**Background**

A gait laboratory wants to help people with weak hips to walk, step sideways and climb stairs. It needs a hip assist exoskeleton: a robot worn over clothes, with a waist belt and a strap on each thigh, that drives each hip fore and aft and also sideways. The wearer's own legs carry all the weight. The first units must soon be with wearers at partner clinics, and details will change after each trial. About 20 a year are wanted. It is a premium instrument: low mass and an early start count for more than cost.

**Goals**

- Each driven axis gives 5 N m continuously and 12 N m for a few seconds, at up to 340°/s.
- The leg can move 95° forward, 25° back, 25° outward and 10° inward.
- With the power off, the wearer can still walk.
- Two hours of use without a tether.
- 2 kg ready to wear, battery included.
- The thigh cuffs stay where they are strapped when the leg moves sideways.

**Constraints**

- Nominal wearer: hips 350 mm wide over clothes, thighs about 150 mm across with their middles 245 mm apart. Narrower and wider hips must fit without spare parts, and waists up to 1050 mm.
- To pass between armrests, at most 520 mm wide when standing. To lean on a chair, at most 80 mm deep behind the wearer's back.
- No cable may hang where a hand or a chair can catch it.
- The wearer can cut the drives' power with a flat hand, even if the software has failed.
- Braking energy from the legs must not harm the electronics when the battery is full.
- Used indoors and dry, among lint and dust. No ingress rating is needed.
- A technician can change the battery and the cables to the joints with hand tools.

---

**Where the four axes go**

The flexion axis has to run side to side through the hip, so a drive sits outside each hip. The sideways axis is a real choice. Directly behind the hip joint it would turn with the leg exactly, but a drive of about 75 mm diameter would then sit at buttock height, where the wearer sits down. I put it 136 mm higher, in a unit on the small of the back, 100 mm from the middle. A curved link carries each flexion drive from there.

The price is that the link and the thigh turn about different points. With the link 30° out and the leg hanging, the strut's tip runs 29 mm down the thigh and leans 11° against it. A fixed cuff would be dragged by that much. So the pad rides on an upright 3 mm pin with 36 mm of slide, on a spherical bearing that allows 12° of lean.

The loads follow from the levers. The pad's pivot hangs 327 mm below the flexion axis, so 12 N m presses on the thigh with 12 / 0.327 = 37 N. It hangs 463 mm below the sideways axis, which gives 12 / 0.463 = 26 N.

For other hip widths, telescoping links would add play and mass at the most loaded place. I use a hinge between thigh arm and strut, set once to the wearer and clamped. Left free, it would fold as soon as the sideways drive pushed. An M4 screw squeezes four gritted faces with 4.5 kN. At a friction of 0.5 and a mean radius of 4.38 mm they hold 4 × 0.5 × 4500 × 0.00438 = 39 N m, against 26 × 0.27 = 7 N m asked.

**One drive, four times**

Both axes need the same torque, so I make one drive. A frameless outer-rotor motor of 58 mm gives 0.25 N m rated and 0.6 N m peak. At 80% efficiency, 12 N m needs 25 to 1. One planetary stage of that ratio with an 18-tooth sun would need a ring of 432 teeth, 173 mm across at module 0.4. Two stages of 5 to 1 share one 72-tooth ring, 32.5 mm across outside, which reaches into the stator's 36 mm bore. The output gets 0.25 × 25 × 0.8 = 5 N m and 0.6 × 25 × 0.8 = 12 N m.

At 340°/s the motor turns at 1417 rpm. With 0.6 / 7.5 = 0.08 N m/A that is roughly 12 V of back-EMF, well below the 21.6 V supply.

In the second stage each tooth contact carries 12 / (3 × 0.009) / 2 = 222 N. On a sun 5 mm wide that is about 360 MPa at the root, so suns and planets are case-hardened 16MnCr5. The ring is hardened 42CrMo4. The first stage carries a fifth of the torque and is 3 mm wide.

A crossed roller ring, 30 × 41 × 5, holds the output. At the back it also takes the pad's 37 N fore and aft, 463 mm below, as a tilting moment of 17 N m, which a single thin ball bearing would take badly. Two flanged ball bearings carry the rotor. There is no brake, so the leg can turn the drive backward. Each output has a lug that meets a polyurethane buffer 5° beyond the controller's limits, and then metal.

Housing, can and rotor are turned and milled from 7075. Windows let air through, and each drive is bolted to aluminium that takes its heat.

**Carrying load round a hip**

A carbon link would be light, but it needs moulds for each hand, and the shape will change after trials. I bend 6061 tube instead: 20 × 1.2 mm for the link and 16 × 0.8 mm for the strut. Two resin shells with a 0.75 mm skin give each limb its outline. They are screwed together round the tube, and carry no drive load. I put the link's bends at about 160 MPa with both drives at peak, still to be tested. Tube ends are bonded and cross-pinned to milled 7075 pieces.

In the back unit, a 7075 frame is milled from 12 mm plate with ribs on its front. The lumbar plate, screwed to those ribs, closes them to a box. In walking the two flexion torques largely oppose each other, and this box carries them across.

At 20 sets a year no moulding tool pays. The limb, hip and back covers are printed in resin, pad and buckles in ASA, and the battery's well, lid and cell holders in flame-retardant ABS. The pad is a ribbed box with a reamed bearing seat.

**Power, and getting it past a moving joint**

Six 18650 cells in series give 21.6 V × 3 Ah = 65 Wh, or 32 W on average over two hours. Two hips braking at rated torque return 2 × 5 × 5.93 × 0.8 = 47 W. If the cells refuse it, a chopper at 29 V lays 6.8 ohm across the rail and burns 29² / 6.8 = 124 W. The resistor is screwed to the frame as its heat sink, and the controller cuts braking back when it gets hot.

A latching mushroom button on the right flank opens the drives' supply switch in hardware.

One four-core cable runs to each drive. The one for the hip makes a slack loop in the back unit, passes an arc slot in the front shell without touching it, and runs down inside the link's shells. A cover on the hub closes the slot over a felt ring. The strut needs no wires.

**Putting it together**

The back drives, boards and resistor go on the frame first, then the front shell. Each link is finished with its cable and flexion drive before its hub is screwed to the back drive. Arm, cap and strut follow, then the lumbar plate, rear cover, belt and battery. The battery comes out after four screws. To renew a link's cable, the shells are opened and new contacts are pushed into the plug after threading.

**Check against the brief**

- Torque and speed: 5 N m and 12 N m both come out with nothing to spare at an assumed 80% efficiency, so neither is shown yet. The efficiency must be measured, and if it is lower, a stronger motor is needed. 12 N m at 340°/s asks 12 × 5.93 / 0.8 = 89 W of the motor. A supply limit of 3.5 A would give only 3.5 × 21.6 = 76 W, so each driver may draw 7.5 A, the motor's own peak, behind a 10 A fuse. Its cable's power cores are AWG 20 to suit that fuse, and plugs with 10 A contacts have still to be chosen. From a nearly empty pack of 6 × 3 = 18 V that is 135 W. The 135 − 89 = 46 W left over are enough for a winding of up to 46 / 7.5² = 0.8 ohm, which is to be measured. The controller shares out the pack's 15 A, which feeds two drives at that limit, but not all four. Continuous heat is to be tested; the driver cuts its current at 80 °C in the winding.
- Forward, back and outward: met. Flexion runs from 30° back to 110° forward, and the link goes 30° out.
- 10° inward: met by calculation for the nominal wearer. It needs about 7° of the link, which swings the hip cover's lower edge 22 mm inward, and 25 mm is free beside a 350 mm hip. With the hip drives 15 mm closer only 10 mm would be free, enough for about 4° of leg. The limit is set for each wearer.
- Walking unpowered: to be tested. Nothing locks, but the gears' drag must be felt on a leg.
- Two hours: to be tested against the 32 W average.
- 2 kg: missed. I estimate 2.3 kg, of which the cells are 276 g. A smaller pack would cost running time. Even without cells it would weigh 2.02 kg, so I ask the buyer whether 2.3 kg will do.
- Cuffs stay put: met by geometry for the nominal wearer's hanging leg, with 29 mm and 11° needed at the link's full 30°, and 36 mm and 12° given; to be tested with the thigh raised. Twist of the thigh is left to give in the strap.
- Hip widths: missed for the widest hips, as told under Width, and otherwise to be tested. No spare parts are needed: the link swings in or out, and the hinge, 136 + 53 = 189 mm below the sideways axis, is clamped at the opposite angle, so the pad's pin stays upright. At 3.5° that moves each strut 189 × sin 3.5° = 11.5 mm. The span of bodies must be tried, also with the thigh raised.
- Waist of 1050 mm: met. The belt is 983 mm round as drawn, and lets out about 35 mm of each 120 mm tail.
- Width: met for the nominal wearer, 495 mm over the struts. The hinges' 15° outward goes with links 15° inward, for narrow hips, and takes about 2 × 189 × sin 15° = 98 mm off. But the link's range ends at 15° inward, and moving the leg 10° inward needs 7° of it. So that is kept only with links set up to 8° inward, which takes 2 × 189 × sin 8° = 53 mm off; for hips that need more, 10° inward is missed, until the frame's stops and the cable's slot let the link further in. For wide hips the links stand outward, and (520 − 495) / 2 = 12.5 mm a side is left for that, just under 4°. Beyond it the width would be missed, so the fork stops the hinge's inward setting at 3.5°, which makes 495 + 2 × 11.5 = 518 mm. Hips that need more than that can't be fitted, which is a miss. I ask the buyer how wide a hip must fit; more room needs a flatter hip drive and strut, or a width above 520 mm.
- Depth behind the back: met, 67 mm from cushion face to battery lid.
- Cables: met for those to the joints, which run inside. The stop button's lead is sewn along the belt, but about 30 mm of it lies free where it crosses to the back unit; the back unit covers that place from behind, and a fabric flap sewn inside the belt covers it toward the wearer. It stays open from above, so whether a finger still catches the lead is to be tested.
- Hardware stop: met by circuit, to be tried on a dummy first.
- Braking energy: met by calculation for two drives at rated torque, 124 W against 47 W. At peak two would return 114 W, above the resistor's 100 W rating, and all four 228 W, so once the cells refuse it, the controller holds what all four return together to 70 W, above the 47 W and below the rating; to be tested.
- Lint and dust: to be tested. Lip seals guard the output bearings and felt the hubs, but the cooling vents let dust in, so the boards must be varnished, all but their plugs; the model doesn't show that yet.
- Service: met with hand tools.
- Cost: not costed.
- Early start: not shown. Nothing waits for a mould, but delivery times have still to be asked for.

Four points stay open. When both hips push the same way, as in standing up, the back unit rocks on its soft belt, and comfort will hold the torque well under 12 N m. How much wearers bear must be measured; if it is too little, lumbar plate and belt must reach higher up the back. The sideways drive's 12 N m is only 26 × 0.327 = 8.5 N m about the wearer's own hip, and the controller cuts it further as the thigh rises, to keep the pad's push at 26 N. Whether that helps enough is a question to the buyer, not answered so far. A guard for the case that the controller fails to cut the torque is missed: a second processor must read the hip's angle and the sideways motor's current for itself, and open the supply switch. How both signals reach it, with every core of the drives' cables in use, and how soon it must act have still to be worked out. And I estimate that the link lets the pad spring about 10 mm at peak torque; if that upsets the control in trials, the link needs a stiffer tube.

The model below doesn't have this second processor. It can't be released before that is in.

design.py (build123d, millimetres) builds the pieces and their assembly, and ends with product, the parts list, where each made piece names the folder of its shop programs. Its other words: bodies: what moves as one, the first standing still; joins: how the copies of a body hold; joints: a tree, each at 0 in the pose drawn; stops: copies that meet at the end of a range; couples: gears, screws, belts and cables; cables: drawn only; order: each copy with the way it comes from, and how far; show: about six seconds of the product at work; stands: false if it is held, hung or bolted down; mounted: what a wall, door or bench holds; yearly: how many are made in a year; spec: the ratings, loads, sizes and flows of such a product; drives: what moves each axis; tools: tool points with their payload. Part 1 of 4:

FILE: design.py
"""Hip assist exoskeleton: two driven axes at each hip, a waist belt and two thigh straps.

The wearer faces -x and has the left side at -y. Each drive is drawn about its own z axis, which points to the
output; z = 0 is the front face of the output bearing.
"""
import math
from functools import cache
from itertools import accumulate

from build123d import *


# ---------------------------------------------------------------- skeleton
HIP_Y = 237.5                   # flexion drive's z = 0 from the middle; it leaves 25 beside a hip 350 wide, for 10 degrees inward
BACK_RISE = 136                 # abduction axes above the flexion axis
BACK_Y = 100                    # abduction axes from the middle
BACK_X = 146.5                  # abduction drive's z = 0 behind the flexion axis
HINGE_DROP = 53                 # strut hinge below the flexion axis
PIVOT_AHEAD, PIVOT_DROP = 91, 322
THIGH_Y = 122                   # middle of the thigh from the middle of the body
LEAN = 3                        # the thighs stand flexed by this angle
FLEXION = (-30, 110)            # from plumb
ABDUCTION = (-15, 30)
FIT = (-3.5, 15)                # the strut hinge is set to the wearer's hips, inward and outward, and then clamped; further inward the struts would pass 520
# The abduction axes miss the hips: at 30 degrees the strut's tip runs 29 to 36 down the thigh and leans 11 against it. So the pad is free to slide and to swivel
SLIDE, SWING, ROLL = 36, 10, 12
OVERRUN = 5                     # the bumpers stand this far beyond the controller's limits
LEFT, RIGHT = -1, 1

# ---------------------------------------------------------------- gearing: two planetary stages of 5 to 1
MODULE, PRESSURE_ANGLE, BACKLASH = 0.4, 20, 0.03
SUN_TEETH, PLANET_TEETH, PLANETS = 18, 27, 3
RING_TEETH = SUN_TEETH + 2 * PLANET_TEETH
STAGE = 1 + RING_TEETH / SUN_TEETH
# At 12 N m on the output the second sun turns with 2.4 N m, which is 222 N on each of its three planets
PLANET_R = MODULE * (SUN_TEETH + PLANET_TEETH) / 2
FACE, FIRST_FACE, FLOAT = 5, 3, 0.1                 # width of the teeth in the second and the first stage, and end float beside each planet
PIN_D, PIN_HOLE_D, BUSH_OD = 4, 4.03, 5.5
RUN, TIGHT = 0.04, 0.02         # play of a running fit, interference of a pressed pin
SHANK_D, SHANK_L, KNURL = 6, 2.9, 0.06              # the sun's shank, and how far its knurl stands over the hole
CASE = 0.08                     # depth of the hard skin, a fifth of the module
RING_D, RING_PLAY = 32.5, 0.04  # the ring slides in on retaining compound, and is turned by hand until its pins enter
RING_GROOVE_D, RING_GROOVE_W = 30.2, 2.5
RING_PIN_D, RING_PIN_L, RING_PIN_HOLE = 2, 3, 2.2
CARRIER_D, CARRIER_T = 26.5, 3

# ---------------------------------------------------------------- drive, from the output inward
ROLLER_ID, ROLLER_OD, ROLLER_W = 30, 41, 5          # crossed roller ring, size 305
INNER_SHOULDER_D, OUTER_SHOULDER_D = 33, 37.4
SEAT_FACE = -0.1                # both rings stand proud of their seats, so that the narrowest bearing is still clamped
OUTPUT_BACK = -6
PILOT_D, PILOT_H, PILOT_HOLE_D, PILOT_HOLE_Z = 10, 2.5, 7, -3.5
OUTPUT_SCREW_R, OUTPUT_SCREWS = 12, 6
POCKET_R, POCKET_D, POCKET_FLOOR = 9.2, 6, 0.8      # they lighten the carriers between their pins
POCKET_Z = OUTPUT_BACK + POCKET_FLOOR
PLANET2_Z = OUTPUT_BACK - FLOAT - FACE              # underside of the second stage's planets
CARRIER_Z = PLANET2_Z - FLOAT - CARRIER_T
PLANET1_Z = CARRIER_Z - FLOAT - FIRST_FACE
FLOOR_Z = PLANET1_Z - FLOAT
RING_L = 11
RING_PIN_Z = CARRIER_Z + FLOAT + RING_GROOVE_W / 2
SPIGOT_D, MOUNT_Z = 50, -4
FLANGE_T, FLANGE_D, WAIST_R = 2, 74, 31.2
FLANGE_BACK = MOUNT_Z - FLANGE_T
MOUNT_R, MOUNT_SCREWS, LUG_R, LUG_BLEND = 34, 6, 3, 3.2
CAN_SCREW_ANGLES = (90, 270)
CAN_ID, CAN_WALL, CAN_PILOT_H, CAN_LUG_T = 60, 0.8, 1.6, 4.5
SEAT_BACK = FLANGE_BACK - CAN_PILOT_H
WINDOW_R, WINDOW_W, WINDOW_SWEEP = 25.2, 6, 18      # air passes through the housing here, and so does the read head's plug
STATOR_ID, STATOR_OD, STATOR_Z, STACK, SLOTS, WINDING = 36, 52.6, -11.6, 8, 18, 2
ROTOR_OD, YOKE_ID, MAGNET_ID, POLES = 58, 56, 53.2, 20
TUBE_END, BOSS_D, BOSS_END = -18.6, 19, -20.8
BALL_ID, BALL_OD, BALL_W, BALL_FLANGE_D, BALL_FLANGE_T = 10, 15, 4, 16.5, 0.8      # flanged ball bearing F6700
BALL_SEAT_D = BALL_OD - 0.01
JOURNAL_D = BALL_ID - 0.03      # both bearings are pressed into their seats first; the rotor slides in, and its wave washer preloads them
FRONT_BALL_Z = BOSS_END - BALL_FLANGE_T
DISC_Z, DISC_T, DISC_RIM = -24, 2, 0.8
SPOKES, SPOKE_W, SPOKE_IN, SPOKE_OUT, SPOKE_CORNER = 6, 3, 9, 26.5, 2.6
COLLAR_D, COLLAR_H, WAVE_T = 11.6, 0.4, 0.5
HUB_FRONT = FLOOR_Z - FLOAT
REAR_BALL_Z = DISC_Z - DISC_T - COLLAR_H - WAVE_T
HUB_BACK = REAR_BALL_Z - BALL_W
CAN_FLOOR, CAN_FLOOR_T, CAN_BOSS_D = REAR_BALL_Z - BALL_FLANGE_T, 1, 18
MAGNET_D, MAGNET_T = 6, 2.5
DRIVER_Z, DRIVER_D, BOARD_T = -33, 57, 1
POST_R, POST_D, POSTS, VENT_R, VENT_W, VENT_SWEEP = 25, 5, 3, 19.5, 16, 24
CAN_HOLE_D, CAN_HOLE_Z, CAN_HOLE_ANGLES = 12, -19, (0, *range(90, 330, 30))        # air holes in the can's wall, clear of the leads
RETAINER_T, RETAINER_ID, RETAINER_OD, RETAINER_WAIST_D, RETAINER_SCREW_R, RETAINER_SCREWS = 1.5, 38.4, 49.6, 44, 22.7, 6
SEAL_D, SEAL_T, SEAL_LIP = 38, 0.5, 0.1             # the output's seal: its lip presses on the face of the bearing's outer ring
PHASE_ANGLE, SENSOR_ANGLE, HEAD_ANGLE, BUS_ANGLE = 30, 68, -30, 180                # where the leads leave the can and meet the driver
LEAD_Z, NOTCH_W, GROMMET_T = -9, 11, 2              # the leads are laid into open notches in the can's rim, with their plugs on
PHASE_WIRE_D, PHASE_WIRES, SENSOR_LEAD_D, HEAD_LEAD_D = 1.3, 6, 0.6, 1.6          # two AWG 22 wires a phase, side by side
CODE_OD, CODE_H, HEAD_W = 36, 3, 10
M2_CLEAR, M25_CLEAR, M3_CLEAR, M4_CLEAR = 2.2, 2.7, 3.4, 4.5
SUNK = 2.24                     # head of an ISO 10642 screw, in diameters

# ---------------------------------------------------------------- what the outputs carry
PLATE_Z, HEAD_Z = 3.5, 2.5      # underside of thigh arm and abduction hub, and the seat of their screws' heads
HEAD_D, BOSS_FACE_D = 6.1, INNER_SHOULDER_D - 0.04
STOP_R, STOP_W, STOP_Z = 28, 5, -1.5                 # the square stop lug of thigh arm and hub
BLOCK_L, BLOCK_TOP = 7, 1.4                          # the lug meets a buffer, and then the metal block that holds it
BUMPER_D, BUMPER_PROUD = 3, 0.8
ARM_T, ARM_R, ARM_W, ARM_FLARE = 3, 17.5, 46, 24
TAIL_W, TAIL_L, TAIL_T, TAIL_STEP_X = 6, 32, 1.2, -4                               # the arm is thin behind its axis, where its tail carries the cap's upper barb
KNUCKLE_T, KNUCKLE_W, KNUCKLE_PITCH, KNUCKLE_PLAY = 12, 12, 18, 0.02               # the leaf has two knuckles
STEP_X, STEP_Z, EAR_X = 37, 1.5, 45                  # the arm thickens in two steps toward its fork
ARM_TOP = PLATE_Z + ARM_T
HINGE_Z = ARM_TOP - KNUCKLE_T / 2
# An M4 screw of class 12.9 squeezes a gritted shim on each of the knuckles' four faces with 4.5 kN. At a friction of 0.5 they hold 39 N m, which is 145 N at the pad.
# The controller keeps the pad's side force to 26 N, or 7 N m here, by cutting the abduction torque back as the hip flexes
CLAMP_D, CLAMP_L, CLAMP_HOLE_D, CLAMP_HEAD_D, CLAMP_HEAD_H = 4, 40, 4.3, 7.5, 4.5
SHIM_T = 0.15
FORK_W = KNUCKLE_W + 2 * (SHIM_T + KNUCKLE_PLAY)
SHOULDER = 6.25                 # from the hinge to the leaf's shoulders, on which the fork's bevels lie flat at each end of the setting
STRUT_TOP = 63
OUTER_CORNER, INNER_CORNER = 2.5, 2.2
HUB_T, HUB_BACK_T, HUB_STEP_X, HUB_R = 4.5, 1, -4, 18                             # the hub is thin behind its axis
HUB_BLEND, HUB_SIDE_BLEND = 8, 3                    # fillets from its plate to its socket
CAP_D, CAP_LOW, CAP_TOP, CAP_EDGE, CAP_WALL = 77, -0.5, 9.5, 4, 0.9

# ---------------------------------------------------------------- curved link
# Here a bent tube carries the load, and two thin shells give it its shape
# The link's bends see 67 MPa with both drives at their rated torque, and 160 with both at their peak
LINK_D, LINK_WALL, STRUT_D, STRUT_WALL, SKIN = 20, 1.2, 16, 0.8, 0.75
LAND, LAND_SHARE = 1.5, 0.08    # the outer shell thickens toward the seam
LIP_H, LIP_PLAY = 1, 0.1        # where its lip reaches into the inner shell
SHELL_RIB_T = 0.7               # cross ribs stiffen the shells and clamp the tube
LIMB_SCREW_D, LIMB_SCREW_L, LIMB_PILOT_D, LIMB_BOSS_D, LIMB_HEAD_D, LIMB_GRIP = 2.2, 6.5, 1.75, 4.2, 4.5, 1.2
SEAM = 0.5                      # the shells end so far short of the metal, and bear on their tube alone
BOND, CROSS_PIN_D, CROSS_PIN_HOLE = 0.2, 3, 3.1     # the tubes' ends are bonded with epoxy and pinned
SOCKET_D, SOCKET_WALL_R, LEAD_IN = 22.8, 10, 0.4
SOCKET_START, SOCKET_FLOOR, SOCKET_END, HUB_PIN_X = 16, 18, 37, 28                 # the hub's socket, from its drive's axis
SOCKET_Z = PLATE_Z + SOCKET_D / 2
HIP_D, HIP_BACK, HIP_WALL, HIP_EDGE, HIP_FLOOR_R = 88, -30.5, 0.8, 3, 3
HIP_FACE = MOUNT_Z + 2
NECK_X, NECK_Z = 7, -17.5       # middle of the hip housing's socket
NECK_PAD, NECK_FLOOR, NECK_FOOT, NECK_PIN, NECK_END = 40.8, 41.8, 44.2, 50, 55.5    # heights on it above the hip axis
NECK_FRONT, NECK_BLEND = -5.5, 5.2
RIM_R, RIM_X, RIM_BLEND = 50, -1.5, 20              # this arc thickens the rim under the socket, and runs out into the thin wall
HIP_VENT_R, HIP_VENT_W, HIP_VENT_SWEEP = 35, 6, 18                                 # under the cap
WAY_X, WAY_W, WAY_Z = -9, 4, -20                    # the cable's hole in the rim
COVER_H, COVER_WALL, COVER_EDGE = 6.8, 0.8, 2.8
CATCH_ANGLES, CATCH_D, CATCH_Z, CATCH = (20, 160, 270), 4, -26.5, 0.4              # the cover's three barbs and their holes
CABLE_AT, BUS_D = (47, 14.5), 3.2                   # where the link's cable leaves the back unit, about the hub
SLEEVE_D, SLEEVE_L, SLEEVE_WAY_W = 5, 4, 7          # a sleeve grommet in the hub cover carries it through a slot that it doesn't touch
GRIP_D, GRIP_W, GRIP_L = 3, 6, 5                    # the shells clamp it at their first rib
HUB_COVER_R, HUB_COVER_T, WING_R, FELT_W, FELT_T = 34, 0.7, 55.6, 2.4, 1.2         # the hub cover runs on a felt seal round the front shell's openings
WING = (-40, 74)                # its wing over the cable's slot
PRINT_PLAY = 0.2
LIMB_FULLNESS = 0.86            # of the sections' corners: 0.55 is an ellipse
LINK_X, LINK_Y, LINK_SLOPE, LINK_BEND_R = BACK_X - SOCKET_Z, HIP_Y + NECK_Z, 22, 44
# The left link's tube, about the middle of the hip axis: its corners, their radii, and the way across it at its start
LINK_PATH = ([(LINK_X, -BACK_Y - SOCKET_FLOOR, BACK_RISE), (LINK_X, -LINK_Y, BACK_RISE),
              (NECK_X, -LINK_Y, BACK_RISE - (LINK_X - NECK_X) * math.tan(math.radians(LINK_SLOPE))), (NECK_X, -LINK_Y, NECK_FLOOR)],
             (LINK_BEND_R, LINK_BEND_R), (-math.sin(math.radians(LINK_SLOPE)), 0, math.cos(math.radians(LINK_SLOPE))))
LINK_ROWS = [
    (SOCKET_END - SOCKET_FLOOR + SEAM, 22, 22, 23, -LINK_SLOPE), (36, 24, 24, 23, -LINK_SLOPE), (51, 24, 24, 23, -LINK_SLOPE),
    (69, 24.5, 22.5, 23, -18), (89, 24.5, 20.5, 23, -12), (107, 24, 18.5, 23, -6),
    (125, 21.5, 17, 23, -1), (145, 17.5, 16.5, 23, 0), (165, 14.5, 17.5, 23, 0), (183, 13.5, 19, 23, 0), (199, 14, 20, 23, 0),
    (215, 18.5, 19, 24, 0), (229, 21.5, 16.5, 25.5, 0), (247, 22, 14.5, 25.5, 0), (262, 22.5, 14, 25.5, 0)]
LINK_RIBS = range(57, 235, 14)                      # ways along the tube; the inner shell has every third rib
LINK_CABLE = [(CABLE_AT[1], 0)] * 5 + [(13, 14)] + [(12, 32)] * 6 + [(13.5, 20)]    # radius and angle at which the cable passes each rib
LINK_SCREWS = [(57, -15.5, 1), (99, 19.8, 1), (211, -14, 1)]                        # way along the tube, way across, and the shell that holds the head
FIN = [(4, -36), (34, -24), (28, -70), (23, -71)]   # the fin behind the hinge
FIN_T = 1.2

# ---------------------------------------------------------------- thigh strut, pad and strap
STRUT_Y = HIP_Y + HINGE_Z
# The loop on the strut's tip holds an upright pin, on which the pad's eye rides with a spherical bearing
GUIDE_MID, GUIDE_W, GUIDE_BAR = 10.5, 6, 3          # the loop's middle from the tip's face, its width, and its bars
TIP_Y = THIGH_Y + GUIDE_MID
CUP_T, CUP_WALL, CUP_H = 1.2, 0.8, 2.5              # the guide's cup holds the ends of the shells together
PIVOT_D, PIVOT_BACK, EYE_DROP = 3, 6, 5             # the pin lies so far behind the tip's axis, and the eye rests so far below it
EYE_BORE, EYE_T, EYE_R, PIVOT_BALL_D, PIVOT_BALL_W = 10, 4.5, 7.5, 7.9, 6          # spherical bearing ISO 12240 series K, size 3
PIVOT_WASHER_D, PIVOT_WASHER_T = 5, 1               # they stop the ball, and leave the eye room to tilt
PIVOT_L = SLIDE + PIVOT_BALL_W + 2 * (PIVOT_WASHER_T + GUIDE_BAR)
PIVOT_FOOT = -EYE_DROP - PIVOT_BALL_W / 2 - PIVOT_WASHER_T - GUIDE_BAR
PLUG_D, PLUG_BORE, PLUG_L, SPIGOT_L = STRUT_D - 2 * STRUT_WALL - BOND, 12, 15, 20   # pad guide and hinge leaf reach so far into the strut's tube
STRUT_T, STRUT_CORNER, STRUT_PIN, TIP_PIN = 19, 6, 12, 10
# The left strut's tube as it hangs plumb
STRUT_PATH = ([(0, -STRUT_Y, -STRUT_TOP), (0, -STRUT_Y, -92), (-9, -STRUT_Y, -237), (-PIVOT_AHEAD, -210, -PIVOT_DROP), (-PIVOT_AHEAD, -TIP_Y - CUP_T, -PIVOT_DROP)],
              (48, 48, 48), (-1, 0, 0))
# Sections of its shells: way along the tube, reach to the front and to the rear edge
STRUT_ROWS = [(way, front, rear, STRUT_T, 0) for way, front, rear in (
    (SEAM, 23, 23), (15, 24, 24), (29, 24, 24), (72, 20.5, 26.5), (111, 17, 29), (123, 16, 27), (133, 16, 21.5), (143, 16, 16.5), (159, 17.5, 12), (175, 18.5, 10),
    (193, 15, 11.5), (214, 11, 13.5), (239, 10, 14), (261, 10, 12), (279, 10, 10.5), (299, 10.5, 10), (320, 10.5, 10), (343, 10, 10), (358, 10, 10))]
STRUT_RIBS = [*range(4, 158, 14), *range(158, 343, 26), 355]
STRUT_SCREWS = [(18, -16, 1), (116, 11.3, -1), (184, 11.5, 1)]                      # the head of the one at the crease lies in the outer face
FLUTE, FLUTE_X, FLUTE_R, FLUTE_DEPTH = (70, 178), 9, 14, 0.7                       # the shallow flute down the outer face
THIGH_R, LINER_T, PAD_T, PAD_W, PAD_H, PAD_CORNER, PAD_CROWN_R = 74, 4, 5, 76, 74, 32, 70
RIDGE_W, RIDGE_H, RIDGE_BLEND = 20, 1.3, 3          # the ridge down the pad's face
PAD_SKIN, PAD_HOLLOW_W, PAD_RIB_T, PAD_RIB_PITCH = 1, 48, 0.9, 10                  # the pad is a box of two skins, with ribs from hook to hook
PAD_PIVOT = 101                                     # the strut's tip ahead of the middle of the thigh
STRAP_W, STRAP_T, LAP = 50, 1, 0.05
# The strap is sewn at the inner buckle. It is drawn tight through the outer one, and its tail is pressed on to hook-and-loop tape, whose 19 cm2 bear 150 N
SEWN_TAIL, FREE_TAIL, TAIL_BEND_R = 10, 60, 20
TAPE_W, TAPE_T, HOOK_TAPE_L, LOOP_TAPE_L = 38, 0.75, 50, 100
STRAP_R = THIGH_R + STRAP_T / 2
BUCKLE_ANGLE = 55                                   # from the front of the thigh to where the strap leaves a buckle
BUCKLE_L, BUCKLE_H, BUCKLE_T, BUCKLE_BAR, MIDDLE_BAR, HOOK_BAR = 40, 60, 3.6, 4, 3, 5
BUCKLE_N = 1.5 * STRAP_T + LAP                      # the buckle lies over the strap and its tail
STRAP_SLOT, STRAP_SLOT_END, STRAP_BAR_AT, STRAP_BAR_W = 52, 21, 14.5, 7
HOOK_H, HOOK_T, HOOK_L, HOOK_ROOF = 31, 3.5, 7.2, 1.8
# The hook's floor is a spring leaf, whose bump the buckle's bar must push aside by 0.45, with about 10 N
LEAF_T, LEAF_L, BUMP_AT, MOUTH = 0.75, 8.8, 6.9, 3.15
# The flexion axis above the pads' lower edge
HIP_Z = (PIVOT_DROP + EYE_DROP) * math.cos(math.radians(LEAN)) - (PIVOT_AHEAD - PIVOT_BACK) * math.sin(math.radians(LEAN)) - EYE_DROP + PAD_H / 2

# ---------------------------------------------------------------- back unit: x as in the robot, y and z about its middle
BACK_H, BACK_FRONT, BACK_SEAM, BACK_REAR, BACK_EDGE = 116, 144, 152.5, 185, 12
SHELL_WALL, WELL_WALL, LID_WALL, SHELL_LIP = 0.8, 0.9, 1.2, 1.5
SHELL_SCREW_R, SHELL_SCREW_ANGLE, SHELL_BOSS_R = 53, 80, 3.4
FRAME_T, FRAME_WEB, FRAME_EAR_W = 2, 1, 7.6
FRAME_BACK = BACK_X - MOUNT_Z
FRAME_FRONT = FRAME_BACK - FRAME_T
# The frame's ribs and the lumbar plate that is screwed on to them make a closed box, which carries the drives' twist to the belt
RIB_Z, RIB_W, CROSS_RIB_Y, CROSS_RIB_W, RIB_BOSS_Z, RIB_BOSS_D, RIB_CORNER = 34.5, 3.5, 50, 1.5, 37, 7, 3.2
RIB_TALL_Y, RIB_END_Y, WEB_Y, FRAME_TIP = 84, 118, 62, 138
BAY_H = 2 * RIB_Z + RIB_W - 2 * CROSS_RIB_W         # within the box the long ribs are as thin as the cross ribs
WEB_HOLE_D, WEB_HOLE_PITCH = 16, (25.5, 21)         # four by three holes lighten web and lumbar plate
# The front shell bulges over the ribs. Only their screw bosses pass through it, each in a foam gasket that the lumbar plate squeezes
BULGE_W, BULGE_H, BULGE_CORNER, BULGE_EDGE = 2 * RIB_TALL_Y + 2.4, 88, 6, 1.2
GASKET_T, GASKET_GAP, GASKET_W = 1, 0.7, 12
AIR_Y, AIR_X, AIR_W, AIR_L, AIR_SLOTS, AIR_PITCH = 78, 164, 2.5, 13, 7, 6         # air slots in the underside, out of the rain
LID_W, LID_H, LID_TOP, LID_EDGE, LID_CORNER = 124, 93, 197.4, 8, 14
LID_SCREW_Y, LID_SCREW_Z = 42, 42
LID_SCREW_CLEAR = 3.1                               # ISO 273 coarse for M2.5, as lid, cover and well are printed apart
LID_HOLE_D, LID_COUNTERBORE_D = LID_SCREW_CLEAR + PRINT_PLAY, 5.5                  # each prints 0.2 smaller; the head floats as far as the shank
CELLS, CELL_D, CELL_L, CELL_X = 6, 18.6, 65.2, 185.6                               # 18650 cells of the largest size
HOLDER_BORE, WELL_PLAY = 19, 0.8                    # each prints 0.2 smaller, and still leaves room for the glue and the pack
HOLDER_WALL, HOLDER_L, HOLDER_LIP, PROTECTION_W, PROTECTION_T = 0.8, 8, 0.8, 14, 3  # a holder on each end of the cells
HOLDER_D, CELL_PITCH = HOLDER_BORE + 2 * HOLDER_WALL, HOLDER_BORE + HOLDER_WALL
WELL_W, WELL_END = (CELLS - 1) * CELL_PITCH + HOLDER_D + WELL_PLAY, CELL_L / 2 + HOLDER_LIP + WELL_PLAY / 2
WELL_HIGH, INSULATOR_T, PROTECTION_L = 36.6, 0.25, 104
# A push on the lid passes the cells by: from its fins through the holders' webs, the seats and beams of the well, and four pillars into the frame
LID_FIN_T, SEAT_T, HOLDER_LAND = 1.8, 1.2, 5        # thickness of fins and seats, and the holders' lands from the middle of the cells
BEAM_T, BEAM_H, PILLAR_Y, PILLAR_Z, PILLAR_D = 1.4, 5, 47, 34, 6
STRIP_T, STRIP_W, CELL_PAD_T, CELL_PAD_W, CELL_PAD_H = 0.2, 8, 2, 14, 40
PANEL_Y, PANEL_Z = 74, 37                           # power button, lamp and charging socket
STANDOFF_H, STANDOFF_D = 4, 5                       # the boards' screws pass through these into tapped bosses of the frame
RESISTOR_AT, RESISTOR_BOSS_D = (65.5, 21), 6        # the brake resistor's screw; the frame is its heat sink
RESISTOR_L, RESISTOR_W, RESISTOR_T, RESISTOR_HOLE, RESISTOR_PITCH = 21, 16, 5, 5.3, 10.2      # case TO-247
LUG_T = 0.5                                         # the ring lug of its thermistor
CLIP_Y, CLIP_H = 50, 7                              # the clips that hold the links' cables
BOARD_X = FRAME_BACK + STANDOFF_H
POWER_W, POWER_H, POWER_Z = 84, 46, -16
POWER_HOLES = [(-26, -7), (26, -7), (-26, 17), (26, 17)]
BUS_PLUGS = (10, -11)                               # heights of the drives' sockets on each end of the power board
MAIN_W, MAIN_H, MAIN_Z = 64, 26, 23
MAIN_HOLES, THERMISTOR_PLUG = [(-26, 0), (26, 0)], -8

# ---------------------------------------------------------------- waist belt
BELT_W, BELT_T, BELT_DROP = 57, 1, 4                # 2 1/4 inch webbing
BELT_BACK, BELT_FLAT, BELT_SIDE, BELT_FRONT_R = 138.5, 56, 15, 100
BELT_BENDS = [(20, 30), (188, 60)]                  # radius and turn of the belt's outside, from the lumbar plate to the flank
BELT_BAR_Y, BELT_BAR_D, BELT_TAIL = 27, 4, 120      # the tails let the belt out to a waist of 1190
STIFFENER_T = 1
WING_TOP, WING_TIP = 70, -9                         # the diagonal end of the stiffener runs between these x
LUMBAR_T, LUMBAR_W, LUMBAR_H, LUMBAR_CORNER = 1, 144, 100, 44
BELT_SCREW_Z = 20
DRIVER_WAY_D, HEAD_WAY_D = 7, 10                    # ways to the shell's screws and the belt's
CUSHION_T, CUSHION_W, CUSHION_H = 6, 160, 112
# The stop button stands on the right flank, where the wearer sees it and can strike it with a flat hand
POD_D, POD_H, POD_WALL, POD_TOP, POD_FOOT, STOP_LEAD_D = 24, 21, 1.2, 2, 44, 1.4


# ================================================================ helpers
def polar(r, angle):
    return (r * math.cos(math.radians(angle)), r * math.sin(math.radians(angle)))


def spaced(count, start=0):
    return [start + 360 * k / count for k in range(count)]


def bevelled(corners):
    """The points of an outline whose corners are (r, z) or (r, z, chamfer)."""
    points = []
    for k, (r, z, *chamfer) in enumerate(corners):
        if not chamfer:
            points.append((r, z))
            continue
        for other in (corners[k - 1], corners[(k + 1) % len(corners)]):
            share = chamfer[0] / math.dist((r, z), other[:2])
            points.append((r + (other[0] - r) * share, z + (other[1] - z) * share))
    return points


def half_section(corners):
    """The sketch of a turned piece."""
    with BuildSketch(Plane.XZ) as sketch:
        with BuildLine():
            Polyline(*bevelled(corners), close=True)
        make_face()
    return sketch.sketch


def band(inner_d, outer_d, low, high, edge=0.2):
    """The corners of a plain ring with broken edges."""
    return [(inner_d / 2, high, edge), (outer_d / 2, high, edge), (outer_d / 2, low, edge), (inner_d / 2, low, edge)]


def arc_slot(radius, start, end, width):
    """A curved slot with round ends about the origin."""
    with BuildSketch() as sketch:
        with BuildLine(mode=Mode.PRIVATE) as way:
            CenterArc((0, 0), radius, start, end - start)
        SlotArc(way.wire(), width)
    return sketch.sketch


def inner_corners(sketch):
    """The corners in which a cutter leaves its radius."""
    return [v for face in sketch.faces() for v in face.vertices() if sum(face.is_inside(Vector(v) + Vector(*polar(0.05, angle))) for angle in spaced(24, 7)) > 13]


def sector(inner_r, outer_r, start, end):
    with BuildSketch() as sketch:
        with BuildLine():
            for r in (inner_r, outer_r):
                CenterArc((0, 0), r, start, end - start)
            for angle in (start, end):
                Line(polar(inner_r, angle), polar(outer_r, angle))
        make_face()
    return sketch.sketch


def tooth_circles(teeth):
    """Root and tip radius of an outer gear."""
    return MODULE * (teeth / 2 - 1.25), MODULE * (teeth / 2 + 1)


def toothed(teeth, root_r, tip_r, thinner):
    """Involute teeth, the first on +x."""
    pitch_r = MODULE * teeth / 2
    base_r = pitch_r * math.cos(math.radians(PRESSURE_ANGLE))
    involute = lambda r: math.tan(math.acos(min(base_r / r, 1))) - math.acos(min(base_r / r, 1))
    half = lambda r: math.degrees((math.pi * MODULE / 2 - thinner) / (2 * pitch_r) + involute(pitch_r) - involute(r))
    foot_r, step = max(base_r, root_r), 360 / teeth
    with BuildLine() as tooth:
        for way in (-1, 1):
            ThreePointArc(*[polar(r, way * half(r)) for r in (foot_r, pitch_r, tip_r)])
            if root_r < foot_r:
                Line(*[polar(r, way * half(r)) for r in (root_r, foot_r)])
        CenterArc((0, 0), tip_r, -half(tip_r), 2 * half(tip_r))
        CenterArc((0, 0), root_r, half(root_r), step - 2 * half(root_r))
    return Face(Wire([edge.rotate(Axis.Z, angle) for angle in spaced(teeth) for edge in tooth.edges()]))


def bends(path):
    """The ways and lengths of a bent tube's straights, and the angles between them."""
    points = [Vector(point) for point in path[0]]
    ways = [(b - a).normalized() for a, b in zip(points, points[1:])]
    angles = [a.get_angle(b) for a, b in zip(ways, ways[1:])]
    reach = [0, *(radius * math.tan(math.radians(angle / 2)) for radius, angle in zip(path[1], angles)), 0]
    return ways, [(b - a).length - reach[k] - reach[k + 1] for k, (a, b) in enumerate(zip(points, points[1:]))], angles


def along(path, way_along, twist=0):
    """The plane square to a tube so far along it: x across it, and y toward the wearer on the left side."""
    ways, straights, angles = bends(path)
    point, way, across = Vector(path[0][0]), ways[0], Vector(path[2])
    for straight, angle, radius, after in zip(straights, angles, path[1], ways[1:]):
        if way_along <= straight:
            break
        point, way_along = point + way * straight, way_along - straight
        turn, axis = min(angle, math.degrees(way_along / radius)), Axis((0, 0, 0), way.cross(after))
        arm = way.cross(axis.direction) * radius
        point, way_along = point - arm + arm.rotate(axis, turn), way_along - radius * math.radians(turn)
        way, across = way.rotate(axis, turn), across.rotate(axis, turn)
    return Plane(point + way * way_along, x_dir=across.rotate(Axis((0, 0, 0), way), twist), z_dir=way)


def bent_tube(path, d, wall):
    with BuildPart() as tube:
        with BuildLine() as middle:
            _, straights, angles = bends(path)
            done = 0
            for straight, arc in zip(straights, [*(radius * math.radians(angle) for radius, angle in zip(path[1], angles)), 0]):
                points = [along(path, done + more).origin for more in (0, straight, straight + arc / 2, straight + arc)]
                Line(*points[:2])
                if arc:
                    ThreePointArc(*points[1:])
                done += straight + arc
        with BuildSketch(along(path, 0)):
            Circle(d / 2)
            Circle(d / 2 - wall, mode=Mode.SUBTRACT)
        sweep(path=middle.wire())
    return tube.part


def half_oval(start=0):
    """The poles of two cubics that make half an oval with full corners, without that share of each at its foot."""
    poles, quarter = [Vector(1, 0), Vector(1, LIMB_FULLNESS), Vector(LIMB_FULLNESS, 1), Vector(0, 1)], []
    while poles:
        quarter.insert(0, poles[-1])
        poles = [a + (b - a) * start for a, b in zip(poles, poles[1:])]
    return [(pole.X, pole.Y) for pole in quarter] + [(-pole.X, pole.Y) for pole in quarter[-2::-1]]


def arch(row, wall=0, start=0):
    """Half a limb's section, so far under its skin."""
    return [(u * (row[1 if u > 0 else 2] - wall), v * (row[3] / 2 - wall)) for u, v in half_oval(start)]


def at_seams(row, points):
    """Corners that lie so far in from the seam and so far above it: at the rear seam, and back at the front one."""
    return [[(inward - row[2], up)] for inward, up in points], [[(row[1] - inward, up)] for inward, up in points[::-1]]


def skin_section(row, half):
    rear, front = at_seams(row, [(SKIN + LIP_PLAY, 0), (SKIN + LIP_PLAY, -LIP_H), (LAND, -LIP_H), (LAND, 0)] if half < 0 else [])
    return [arch(row), *rear, arch(row, SKIN, LAND_SHARE if half < 0 else 0)[::-1], *front]


def core_section(row, half):
    """The room of ribs and bosses, which in the inner shell keep clear of the outer one's lip."""
    rear, front = at_seams(row, [(LAND + PRINT_PLAY, LIP_H + PRINT_PLAY), (LAND + PRINT_PLAY, 0)] if half > 0 else [(SKIN, 0)])
    return [arch(row, SKIN / 2, LAND_SHARE), *rear, *front]


def limb_plane(path, rows, way_along):
    """The plane of a limb's section between two of its rows."""
    a, b = next((a, b) for a, b in zip(rows, rows[1:]) if way_along <= b[0])
    return along(path, way_along, a[4] + (b[4] - a[4]) * (way_along - a[0]) / (b[0] - a[0]))


def half_limb(path, rows, half, section):
    """A loft of cubic patches through a limb's sections, each a round of arches and corners. Half is -1 for the outer shell and 1 for the inner."""
    places, runs = [along(path, row[0], row[4]) for row in rows], section(rows[0], half)
    rings = [[place.from_local_coords((x, half * y)) for run in section(row, half) for x, y in run] for place, row in zip(places, rows)]
    rings = [ring + ring[:1] for ring in rings]
    starts = [0, *accumulate(map(len, runs))]
    corners = [*(k for a, b in zip(starts, starts[1:]) for k in range(a, b, 3)), starts[-1]]
    sides = [slice(a, b + 1) for a, b in zip(corners, corners[1:])]
    steps = [b[0] - a[0] for a, b in zip(rows, rows[1:])]
    rates = [[(q - p) / step for p, q in zip(a, b)] for a, b, step in zip(rings, rings[1:], steps)]
    slopes = [rates[0], *([(p * h + q * g) / (g + h) for p, q in zip(a, b)] for a, b, g, h in zip(rates, rates[1:], steps, steps[1:])), rates[-1]]
    faces = [Face(Wire([Edge.make_bezier(*ring[side]) for side in sides])) for ring in (rings[0], rings[-1])]
    for k, step in enumerate(steps):
        net = [rings[k], [p + m * step / 3 for p, m in zip(rings[k], slopes[k])], [p - m * step / 3 for p, m in zip(rings[k + 1], slopes[k + 1])], rings[k + 1]]
        faces += [Face.make_bezier_surface([ring[side] for ring in net]) for side in sides]
    return Solid(Shell(faces))


def screw_seats(path, rows, screws):
    """Where the screws of a limb's shells cross the seam, z toward the head."""
    planes = [limb_plane(path, rows, way_along) for way_along, _, _ in screws]
    return [Plane(plane.from_local_coords((across, 0)), x_dir=plane.x_dir, z_dir=plane.y_dir * head) for plane, (_, across, head) in zip(planes, screws)]


def limb_shell(path, rows, half, d, ribs, screws, cable=()):
    """One shell of a limb, with its ribs and screw bosses."""
    seats = [(seat, screw[2] == half) for seat, screw in zip(screw_seats(path, rows, screws), screws)]
    with BuildPart() as inside:
        for k in range(0, len(ribs), 1 if half < 0 else 3):
            with BuildSketch(limb_plane(path, rows, ribs[k])):
                Rectangle(4 * d, 2 * d)
                Circle(d / 2, mode=Mode.SUBTRACT)
                Rectangle(d + 2 * LEAD_IN, d * 0.4, mode=Mode.SUBTRACT)
                if cable:
                    SlotCenterPoint(polar(cable[k][0] - 1, cable[k][1]), polar(*cable[k]), WAY_W, mode=Mode.SUBTRACT)
            extrude(amount=SHELL_RIB_T / 2, both=True)
        for seat, holds_head in seats:
            with Locations(seat):
                Cylinder(LIMB_HEAD_D / 2 + SHELL_RIB_T if holds_head else LIMB_BOSS_D / 2, 2 * d)
        add(half_limb(path, rows, half, core_section), mode=Mode.INTERSECT)
    with BuildPart() as shell:
        add(half_limb(path, rows, half, skin_section))
        add(inside.part)
        for seat, holds_head in seats:
            with Locations(seat.offset(d if holds_head else LIMB_GRIP)):
                if holds_head:
                    CounterBoreHole((LIMB_SCREW_D + PRINT_PLAY) / 2, LIMB_HEAD_D / 2, d - LIMB_GRIP, d + 1)
                else:
                    Hole(LIMB_PILOT_D / 2, LIMB_SCREW_L + LEAD_IN)
    return shell.part


def mirror_image(piece, plane=Plane.XZ):
    with BuildPart() as other:
        add(mirror(piece, plane, mode=Mode.PRIVATE))
    return other.part


def walk(start, heading, steps):
    """Places along a strip's middle line. A step is (length,) or (radius, turn); each gives its start, middle and end."""
    place = Location((*start, 0), heading)
    for step in steps:
        if len(step) == 1:
            moves = [Pos(step[0] * share, 0) for share in (0, 0.5, 1)]
        else:
            centre = math.copysign(step[0], step[1])
            moves = [Pos(0, centre) * Rot(0, 0, step[1] * share) * Pos(0, -centre) for share in (0, 0.5, 1)]
        yield [place * move for move in moves]
        place = place * moves[-1]


def mirrored(back, half):
    """Start, heading and steps of a strip that runs from (back, 0) along the same steps to both sides."""
    end = list(walk((back, 0), 90, half))[-1][-1]
    first = (2 * half[0][0],) if len(half[0]) == 1 else (half[0][0], 2 * half[0][1])
    heading = 90 + sum(step[1] for step in half if len(step) == 2)
    return (end.position.X, -end.position.Y), 180 - heading, [*half[:0:-1], first, *half[1:]]


def ribbon(path, thickness):
    """The edge view of a strip along its path."""
    legs = list(walk(*path))
    edge = lambda place, way: (place * Pos(0, way * thickness / 2)).position
    with BuildSketch() as sketch:
        with BuildLine():
            for leg, step in zip(legs, path[2]):
                for way in (-1, 1):
                    a, b, c = (edge(place, way) for place in leg)
                    Line(a, c) if len(step) == 1 else ThreePointArc(a, b, c)
            for place in (legs[0][0], legs[-1][-1]):
                Line(edge(place, -1), edge(place, 1))
        make_face()
    return sketch.sketch


def folded_back(radius, straight, run, thickness, bend_r, tail):
    """The steps of a strap's end: straight to a bar, outward round it, down on to the strap again, and back along it and its bend."""
    angle = math.acos(1 - (2 * radius - thickness - LAP) / (2 * radius))
    tail_r = bend_r + thickness + LAP
    return [(straight,), (radius, -180), (run,), (radius, -math.degrees(angle)), (radius, math.degrees(angle)),
            (straight - run - 2 * radius * math.sin(angle),), (tail_r, -math.degrees(tail / tail_r))]


def draped(path, thickness, outline):
    """A soft sheet along the path of its middle, cut square to its faces. Outline is how it looks along x."""
    prism = Solid.extrude(Pos(-200, 0, 0) * (Plane.YZ * outline.face()), (400, 0, 0))
    beside = lambda place: (place * Pos(0, -thickness / 2)).position
    outer = [Edge.make_line(beside(a), beside(c)) if len(step) == 1 else Edge.make_three_point_arc(*map(beside, (a, b, c))) for (a, b, c), step in zip(walk(*path), path[2])]
    faces = [(Face.extrude(Pos(0, 0, -100) * edge, (0, 0, 200)) & prism).face() for edge in outer]
    return [Solid.thicken(face, thickness) for face in faces]


# ================================================================ drive: made pieces
HOUSING_SECTION = [
    (ROLLER_OD / 2, SEAT_FACE, 0.3), (SPIGOT_D / 2 - 0.01, SEAT_FACE, 0.4), (SPIGOT_D / 2 - 0.01, MOUNT_Z), (FLANGE_D / 2 + 0.2, MOUNT_Z),
    (FLANGE_D / 2 + 0.2, FLANGE_BACK), (CAN_ID / 2 - 0.02, FLANGE_BACK), (CAN_ID / 2 - 0.02, SEAT_BACK, 0.2), (OUTER_SHOULDER_D / 2, SEAT_BACK),
    (OUTER_SHOULDER_D / 2, STATOR_Z), (STATOR_ID / 2 - 0.02, STATOR_Z), (STATOR_ID / 2 - 0.02, TUBE_END, 0.4),
    (BOSS_D / 2, TUBE_END), (BOSS_D / 2, BOSS_END, 0.3), (BALL_SEAT_D / 2, BOSS_END, 0.3), (BALL_SEAT_D / 2, FLOOR_Z), (RING_D / 2, FLOOR_Z),
    (RING_D / 2, FLOOR_Z + RING_L, 0.3), (OUTER_SHOULDER_D / 2, FLOOR_Z + RING_L), (OUTER_SHOULDER_D / 2, -ROLLER_W), (ROLLER_OD / 2, -ROLLER_W)]
CAN_SECTION = [
    (CAN_ID / 2, FLANGE_BACK, 0.2), (FLANGE_D / 2 + 0.2, FLANGE_BACK), (FLANGE_D / 2 + 0.2, FLANGE_BACK - CAN_LUG_T),
    (CAN_ID / 2 + CAN_WALL, FLANGE_BACK - CAN_LUG_T), (CAN_ID / 2 + CAN_WALL, CAN_FLOOR - CAN_FLOOR_T, 0.3),
    (CAN_BOSS_D / 2, CAN_FLOOR - CAN_FLOOR_T), (CAN_BOSS_D / 2, HUB_BACK), (BALL_SEAT_D / 2, HUB_BACK), (BALL_SEAT_D / 2, CAN_FLOOR, 0.3), (CAN_ID / 2, CAN_FLOOR)]
ROTOR_SECTION = [
    (SHANK_D / 2, HUB_FRONT, 0.3), (JOURNAL_D / 2, HUB_FRONT, 0.3), (JOURNAL_D / 2, FRONT_BALL_Z), (COLLAR_D / 2, FRONT_BALL_Z), (COLLAR_D / 2, DISC_Z),
    (YOKE_ID / 2 - 0.02, DISC_Z, 0.3), (YOKE_ID / 2 - 0.02, DISC_Z - DISC_T + DISC_RIM), (ROTOR_OD / 2, DISC_Z - DISC_T + DISC_RIM), (ROTOR_OD / 2, DISC_Z - DISC_T),
    (COLLAR_D / 2, DISC_Z - DISC_T), (COLLAR_D / 2, DISC_Z - DISC_T - COLLAR_H), (JOURNAL_D / 2, DISC_Z - DISC_T - COLLAR_H), (JOURNAL_D / 2, HUB_BACK, 0.3),
    (MAGNET_D / 2 + 0.025, HUB_BACK, 0.3), (MAGNET_D / 2 + 0.025, HUB_BACK + MAGNET_T), (MAGNET_D / 2 - 0.5, HUB_BACK + MAGNET_T),
    (MAGNET_D / 2 - 0.5, HUB_FRONT - SHANK_L - 0.6), (SHANK_D / 2, HUB_FRONT - SHANK_L - 0.6)]
OUTPUT_SECTION = [
    (0, PILOT_H), (PILOT_D / 2 - 0.01, PILOT_H, 0.4), (PILOT_D / 2 - 0.01, SEAT_FACE), (ROLLER_ID / 2 + 0.005, SEAT_FACE, 0.4),
    (ROLLER_ID / 2 + 0.005, -ROLLER_W), (INNER_SHOULDER_D / 2, -ROLLER_W), (INNER_SHOULDER_D / 2, OUTPUT_BACK, 0.2), (0, OUTPUT_BACK)]
SUN_SECTIONS = {face: [(0, face), (tooth_circles(SUN_TEETH)[1], face, 0.2), (tooth_circles(SUN_TEETH)[1], 0), ((SHANK_D + KNURL) / 2, 0),
                       ((SHANK_D + KNURL) / 2, -SHANK_L, 0.3), (0, -SHANK_L)] for face in (FIRST_FACE, FACE)}
PLANET_SECTIONS = {face: band(BUSH_OD - TIGHT, 2 * tooth_circles(PLANET_TEETH)[1], 0, face) for face in (FIRST_FACE, FACE)}
CARRIER_SECTION = band(SHANK_D, CARRIER_D, 0, CARRIER_T, 0.3)
RING_BORE = MODULE * (RING_TEETH - 2)
RING_SECTION = [
    (RING_BORE / 2, FLOOR_Z + RING_L, 0.2), ((RING_D - RING_PLAY) / 2, FLOOR_Z + RING_L, 0.2), ((RING_D - RING_PLAY) / 2, FLOOR_Z, 0.4), (RING_BORE / 2, FLOOR_Z),
    (RING_BORE / 2, RING_PIN_Z - RING_GROOVE_W / 2), (RING_GROOVE_D / 2, RING_PIN_Z - RING_GROOVE_W / 2),
    (RING_GROOVE_D / 2, RING_PIN_Z + RING_GROOVE_W / 2), (RING_BORE / 2, RING_PIN_Z + RING_GROOVE_W / 2)]
RING_PIN_ANGLES = (90, 270)
NOTCH_ANGLES = (PHASE_ANGLE, HEAD_ANGLE)
HEAD_WAY_R = 23.4               # the read head's lead goes down here


def radial(angle, radius, z):
    """A plane on a round piece whose z points outward."""
    return Plane((*polar(radius, angle), z), x_dir=(0, 0, 1), z_dir=(*polar(1, angle), 0))


@cache
def flange_outline():
    """Housing and can are cut back to lugs round their screws."""
    with BuildSketch() as sketch:
        Circle(WAIST_R)
        for angle in (*spaced(MOUNT_SCREWS), *CAN_SCREW_ANGLES):
            with Locations(Rot(0, 0, angle) * Pos(MOUNT_R - 2 * LUG_R, 0)):
                SlotCenterToCenter(4 * LUG_R, 2 * LUG_R)
        fillet([v for v in sketch.vertices() if abs(Vector(v).length - WAIST_R) < 0.01 and abs(v.Y) > 1], LUG_BLEND)
    return sketch.sketch


@cache
def ring_teeth():
    return toothed(RING_TEETH, RING_BORE / 2, MODULE * (RING_TEETH / 2 + 1.25), -BACKLASH)


def kidneys(radius, width, sweep, count):
    """Curved slots half-way between so many screws."""
    return [arc_slot(radius, angle - sweep, angle + sweep, width) for angle in spaced(count, 180 / count)]


def make_drive_housing():
    with BuildPart() as housing:
        revolve(half_section(HOUSING_SECTION), Axis.Z)
        extrude(flange_outline(), HUB_BACK, dir=(0, 0, 1), mode=Mode.INTERSECT)
        with BuildSketch():
            with PolarLocations(MOUNT_R, MOUNT_SCREWS):
                Circle(M3_CLEAR / 2)
            with PolarLocations(RETAINER_SCREW_R, RETAINER_SCREWS):
                Circle(2 / 2)
            add(kidneys(WINDOW_R, WINDOW_W, WINDOW_SWEEP, RETAINER_SCREWS))
        extrude(amount=SEAT_BACK, mode=Mode.SUBTRACT)
        with Locations(*[(*polar(MOUNT_R, angle), MOUNT_Z) for angle in CAN_SCREW_ANGLES]):
            CounterSinkHole(M2_CLEAR / 2, SUNK * 2 / 2, counter_sink_angle=90)
        with Locations(*[radial(angle, RING_D / 2, RING_PIN_Z) for angle in RING_PIN_ANGLES]):
            Cylinder((RING_PIN_D - TIGHT) / 2, 2 * RING_PIN_L, mode=Mode.SUBTRACT)
    return housing.part

def make_motor_can():
    with BuildPart() as can:
        revolve(half_section(CAN_SECTION), Axis.Z)
        extrude(flange_outline(), DRIVER_Z, dir=(0, 0, 1), mode=Mode.INTERSECT)
        with BuildSketch(Plane.XY.offset(DRIVER_Z)):
            with PolarLocations(POST_R, POSTS):
                Circle(POST_D / 2)
        extrude(amount=CAN_FLOOR - DRIVER_Z)
        with BuildSketch():
            with PolarLocations(MOUNT_R, MOUNT_SCREWS):
                Circle(3 / 2)
            with Locations(*[polar(MOUNT_R, angle) for angle in CAN_SCREW_ANGLES]):
                Circle(2 / 2)
            with PolarLocations(POST_R, POSTS):
                Circle(2 / 2)
        extrude(amount=DRIVER_Z, mode=Mode.SUBTRACT)
        with BuildSketch(Plane.XY.offset(CAN_FLOOR)):
            add(kidneys(VENT_R, VENT_W, VENT_SWEEP, POSTS))
        extrude(amount=-CAN_FLOOR_T, mode=Mode.SUBTRACT)
        with Locations(*[radial(angle, CAN_ID / 2, FLANGE_BACK) for angle in NOTCH_ANGLES]):
            Box(2 * CAN_LUG_T, NOTCH_W, 5 * CAN_WALL, mode=Mode.SUBTRACT)
        with Locations(*[radial(angle, CAN_ID / 2, CAN_HOLE_Z) for angle in CAN_HOLE_ANGLES]):
            Cylinder(CAN_HOLE_D / 2, 5 * CAN_WALL, mode=Mode.SUBTRACT)
    return can.part


def make_bearing_retainer():
    with BuildPart() as retainer:
        with BuildSketch():
            Circle(RETAINER_WAIST_D / 2)
            with PolarLocations(RETAINER_SCREW_R, RETAINER_SCREWS):
                Rectangle(2 * LUG_R, 2 * LUG_R)
            with Locations(Rot(0, 0, HEAD_ANGLE) * Pos(RETAINER_SCREW_R, 0)):
                Rectangle(2 * LUG_R, HEAD_W)
            Circle(RETAINER_OD / 2, mode=Mode.INTERSECT)
            Circle(RETAINER_ID / 2, mode=Mode.SUBTRACT)
            with PolarLocations(RETAINER_SCREW_R, RETAINER_SCREWS):
                Circle(M2_CLEAR / 2, mode=Mode.SUBTRACT)
            with Locations(Rot(0, 0, HEAD_ANGLE) * Pos(HEAD_WAY_R + 2, 0)):
                SlotCenterToCenter(4, 2.4, mode=Mode.SUBTRACT)
        extrude(amount=RETAINER_T)
    return retainer.part


@cache
def rotor_windows():
    with BuildSketch() as sketch:
        Circle(SPOKE_OUT)
        Circle(SPOKE_IN, mode=Mode.SUBTRACT)
        with PolarLocations(SPOKE_OUT / 2, SPOKES):
            Rectangle(SPOKE_OUT + 2, SPOKE_W, mode=Mode.SUBTRACT)
        fillet(sketch.vertices(), SPOKE_CORNER)
    return sketch.sketch


def make_rotor_disc():
    with BuildPart() as disc:
        revolve(half_section(ROTOR_SECTION), Axis.Z)
        extrude(rotor_windows(), HUB_BACK, dir=(0, 0, 1), mode=Mode.SUBTRACT)
    return disc.part


def make_ring_gear():
    with BuildPart() as ring:
        revolve(half_section(RING_SECTION), Axis.Z)
        extrude(ring_teeth(), TUBE_END, dir=(0, 0, 1), mode=Mode.SUBTRACT)
        with Locations(*[radial(angle, RING_D / 2, RING_PIN_Z) for angle in RING_PIN_ANGLES]):
            Cylinder(RING_PIN_HOLE / 2, 2 * RING_PIN_L, mode=Mode.SUBTRACT)
    return ring.part


def gear(teeth, section):
    root_r, tip_r = tooth_circles(teeth)
    with BuildPart() as wheel:
        revolve(half_section(section), Axis.Z)
        extrude(toothed(teeth, root_r, tip_r + 0.02, BACKLASH), FACE + 1, both=True, mode=Mode.INTERSECT)
    return wheel.part


def make_sun_gear():
    return gear(SUN_TEETH, SUN_SECTIONS[FACE])


def make_planet_gear():
    return gear(PLANET_TEETH, PLANET_SECTIONS[FACE])


def make_first_sun():
    return gear(SUN_TEETH, SUN_SECTIONS[FIRST_FACE])


def make_first_planet():
    return gear(PLANET_TEETH, PLANET_SECTIONS[FIRST_FACE])


def make_first_carrier():
    with BuildPart() as carrier:
        revolve(half_section(CARRIER_SECTION), Axis.Z)
        with PolarLocations(PLANET_R, PLANETS):
            Hole((PIN_D - TIGHT) / 2, CARRIER_T)
        with PolarLocations(POCKET_R, PLANETS, 180 / PLANETS):
            Hole(POCKET_D / 2, CARRIER_T - POCKET_FLOOR)
    return carrier.part


def make_output_carrier():
    with BuildPart() as carrier:
        revolve(half_section(OUTPUT_SECTION), Axis.Z)
        with Locations((0, 0, PILOT_H)):
            Hole(PILOT_HOLE_D / 2, PILOT_H - PILOT_HOLE_Z)
        with PolarLocations(PLANET_R, PLANETS):
            Hole((PIN_D - TIGHT) / 2, -OUTPUT_BACK)
        with PolarLocations(OUTPUT_SCREW_R, OUTPUT_SCREWS, 180 / OUTPUT_SCREWS):
            Hole(3 / 2, -OUTPUT_BACK)
        with PolarLocations(POCKET_R, PLANETS, 180 / PLANETS):
            Hole(POCKET_D / 2, -POCKET_Z)
    return carrier.part


def make_driver_board():
    """The motor's socket is on +x."""
    with BuildPart() as board:
        with BuildSketch():
            Circle(DRIVER_D / 2)
            with PolarLocations(POST_R, POSTS, -PHASE_ANGLE):
                Circle(M2_CLEAR / 2, mode=Mode.SUBTRACT)
        extrude(amount=BOARD_T)
    return board.part


# ================================================================ drive: bought pieces
def make_turned(corners):
    with BuildPart() as piece:
        revolve(half_section(corners), Axis.Z)
    return piece.part


def make_stator():
    with BuildPart() as stator:
        with BuildSketch(Plane.XY.offset(STATOR_Z)):
            Circle(STATOR_OD / 2)
            Circle(STATOR_OD / 2 - 1, mode=Mode.SUBTRACT)
            with PolarLocations(STATOR_OD / 2, SLOTS):
                Rectangle(4, 1.2, mode=Mode.SUBTRACT)
            with PolarLocations((STATOR_ID + STATOR_OD) / 4, SLOTS, 180 / SLOTS):
                Rectangle((STATOR_OD - STATOR_ID) / 2 - 1, 2.6)
            Circle(STATOR_ID / 2 + 1.7)
            Circle(STATOR_ID / 2, mode=Mode.SUBTRACT)
        extrude(amount=-STACK)
        with BuildSketch(*[radial(angle, STATOR_ID / 2 + 2, STATOR_Z - STACK / 2) for angle in spaced(SLOTS, 180 / SLOTS)]):
            RectangleRounded(STACK + 2 * WINDING, 6.2, WINDING)
        extrude(amount=5)
        with Locations(radial(PHASE_ANGLE, STATOR_OD / 2 - 2, LEAD_Z - 0.3)):
            Box(2.6, NOTCH_W - 2, 2)
    return stator.part


def make_magnet_ring():
    with BuildPart() as ring:
        revolve(half_section(band(YOKE_ID, ROTOR_OD, DISC_Z - DISC_T + DISC_RIM, STATOR_Z + 0.5)), Axis.Z)
        with BuildSketch(Plane.XY.offset(STATOR_Z)):
            Circle(YOKE_ID / 2 + 0.1)
            Circle(MAGNET_ID / 2, mode=Mode.SUBTRACT)
            with PolarLocations(YOKE_ID / 2, POLES):
                Rectangle(4, 1.4, mode=Mode.SUBTRACT)
        extrude(amount=-STACK)
    return ring.part


ROLLER_INNER = band(ROLLER_ID, 34.4, -ROLLER_W, 0, 0.3)
ROLLER_OUTER = [(17.25, -0.5), (18.3, -0.5), (18.3, 0), (ROLLER_OD / 2, 0, 0.3), (ROLLER_OD / 2, -ROLLER_W, 0.3), (18.3, -ROLLER_W), (18.3, 0.5 - ROLLER_W), (17.25, 0.5 - ROLLER_W)]
SEAL_SECTION = [(INNER_SHOULDER_D / 2, 0), (SEAL_D / 2 - 0.6, 0), (SEAL_D / 2, -SEAL_LIP), (SEAL_D / 2, SEAL_T / 2), (CODE_OD / 2, SEAL_T), (INNER_SHOULDER_D / 2, SEAL_T)]
BALL_INNER = band(BALL_ID, 11.7, 0, BALL_W)
BALL_OUTER = [(5.9, BALL_W - 0.3), (6.8, BALL_W - 0.3), (6.8, BALL_W), (BALL_OD / 2, BALL_W, 0.2), (BALL_OD / 2, BALL_FLANGE_T),
              (BALL_FLANGE_D / 2, BALL_FLANGE_T), (BALL_FLANGE_D / 2, 0), (6.8, 0), (6.8, 0.3), (5.9, 0.3)]


def make_read_head():
    with BuildPart() as head:
        with Locations(Rot(0, 0, HEAD_ANGLE) * Pos(OUTER_SHOULDER_D / 2, 0, RETAINER_T)):
            Box(5.5, HEAD_W, 0.6, align=(Align.MIN, Align.CENTER, Align.MIN))
            Box(3, 4, 1.6, align=(Align.MIN, Align.CENTER, Align.MIN))
    return head.part


def make_grommet():
    """It fills a notch of the can, and is slit to take the leads."""
    with BuildPart() as grommet:
        with Locations((FLANGE_BACK - CAN_LUG_T / 2 - LEAD_Z, 0, GROMMET_T / 2)):
            Box(CAN_LUG_T, NOTCH_W, GROMMET_T)
        Box(HEAD_LEAD_D, PHASE_WIRES * PHASE_WIRE_D + 2 * SENSOR_LEAD_D, 3 * GROMMET_T, mode=Mode.SUBTRACT)
    return grommet.part


# ================================================================ abduction hub, thigh arm, cap and hinge leaf, drawn on their drive
def output_face(part_top):
    """What the output flange asks of a piece: pilot bore, pin holes, and screw holes with a counterbore each, so that the plate stays whole between them."""
    with BuildPart() as holes:
        with BuildSketch():
            Circle(PILOT_D / 2)
            with PolarLocations(PLANET_R, PLANETS):
                Circle(PIN_HOLE_D / 2)
            with PolarLocations(OUTPUT_SCREW_R, OUTPUT_SCREWS, 180 / OUTPUT_SCREWS):
                Circle(M3_CLEAR / 2)
        extrude(amount=part_top)
        Cone(PILOT_D / 2 + 0.3, PILOT_D / 2, 0.3, align=(Align.CENTER, Align.CENTER, Align.MIN))
        with BuildSketch(Plane.XY.offset(HEAD_Z)):
            with PolarLocations(OUTPUT_SCREW_R, OUTPUT_SCREWS, 180 / OUTPUT_SCREWS):
                Circle(HEAD_D / 2)
        extrude(amount=part_top - HEAD_Z)
    return holes.part


def boss_and_lug():
    """The boss that clamps the output bearing, and the lug that meets the stops."""
    with BuildPart() as under:
        with BuildSketch():
            Circle(BOSS_FACE_D / 2)
        extrude(amount=PLATE_Z)
        with BuildSketch(Plane.XY.offset(STOP_Z)):
            with Locations((STOP_R, 0)):
                Rectangle(STOP_W, STOP_W)
        extrude(amount=PLATE_Z - STOP_Z)
    return under.part


def tube_socket(depth):
    """The bore for a link's tube, from its mouth at z = 0 down."""
    r = (LINK_D + BOND) / 2
    return make_turned([(0, 0), (r + LEAD_IN, 0), (r, -LEAD_IN), (r, -depth), (0, -depth)])


@cache
def hub_outline():
    with BuildSketch() as sketch:
        Circle(HUB_R)
        Rectangle(SOCKET_END, SOCKET_D, align=(Align.MIN, Align.CENTER))
        fillet([v for v in sketch.vertices() if 0 < v.X < HUB_R], SOCKET_D)
    return sketch.sketch
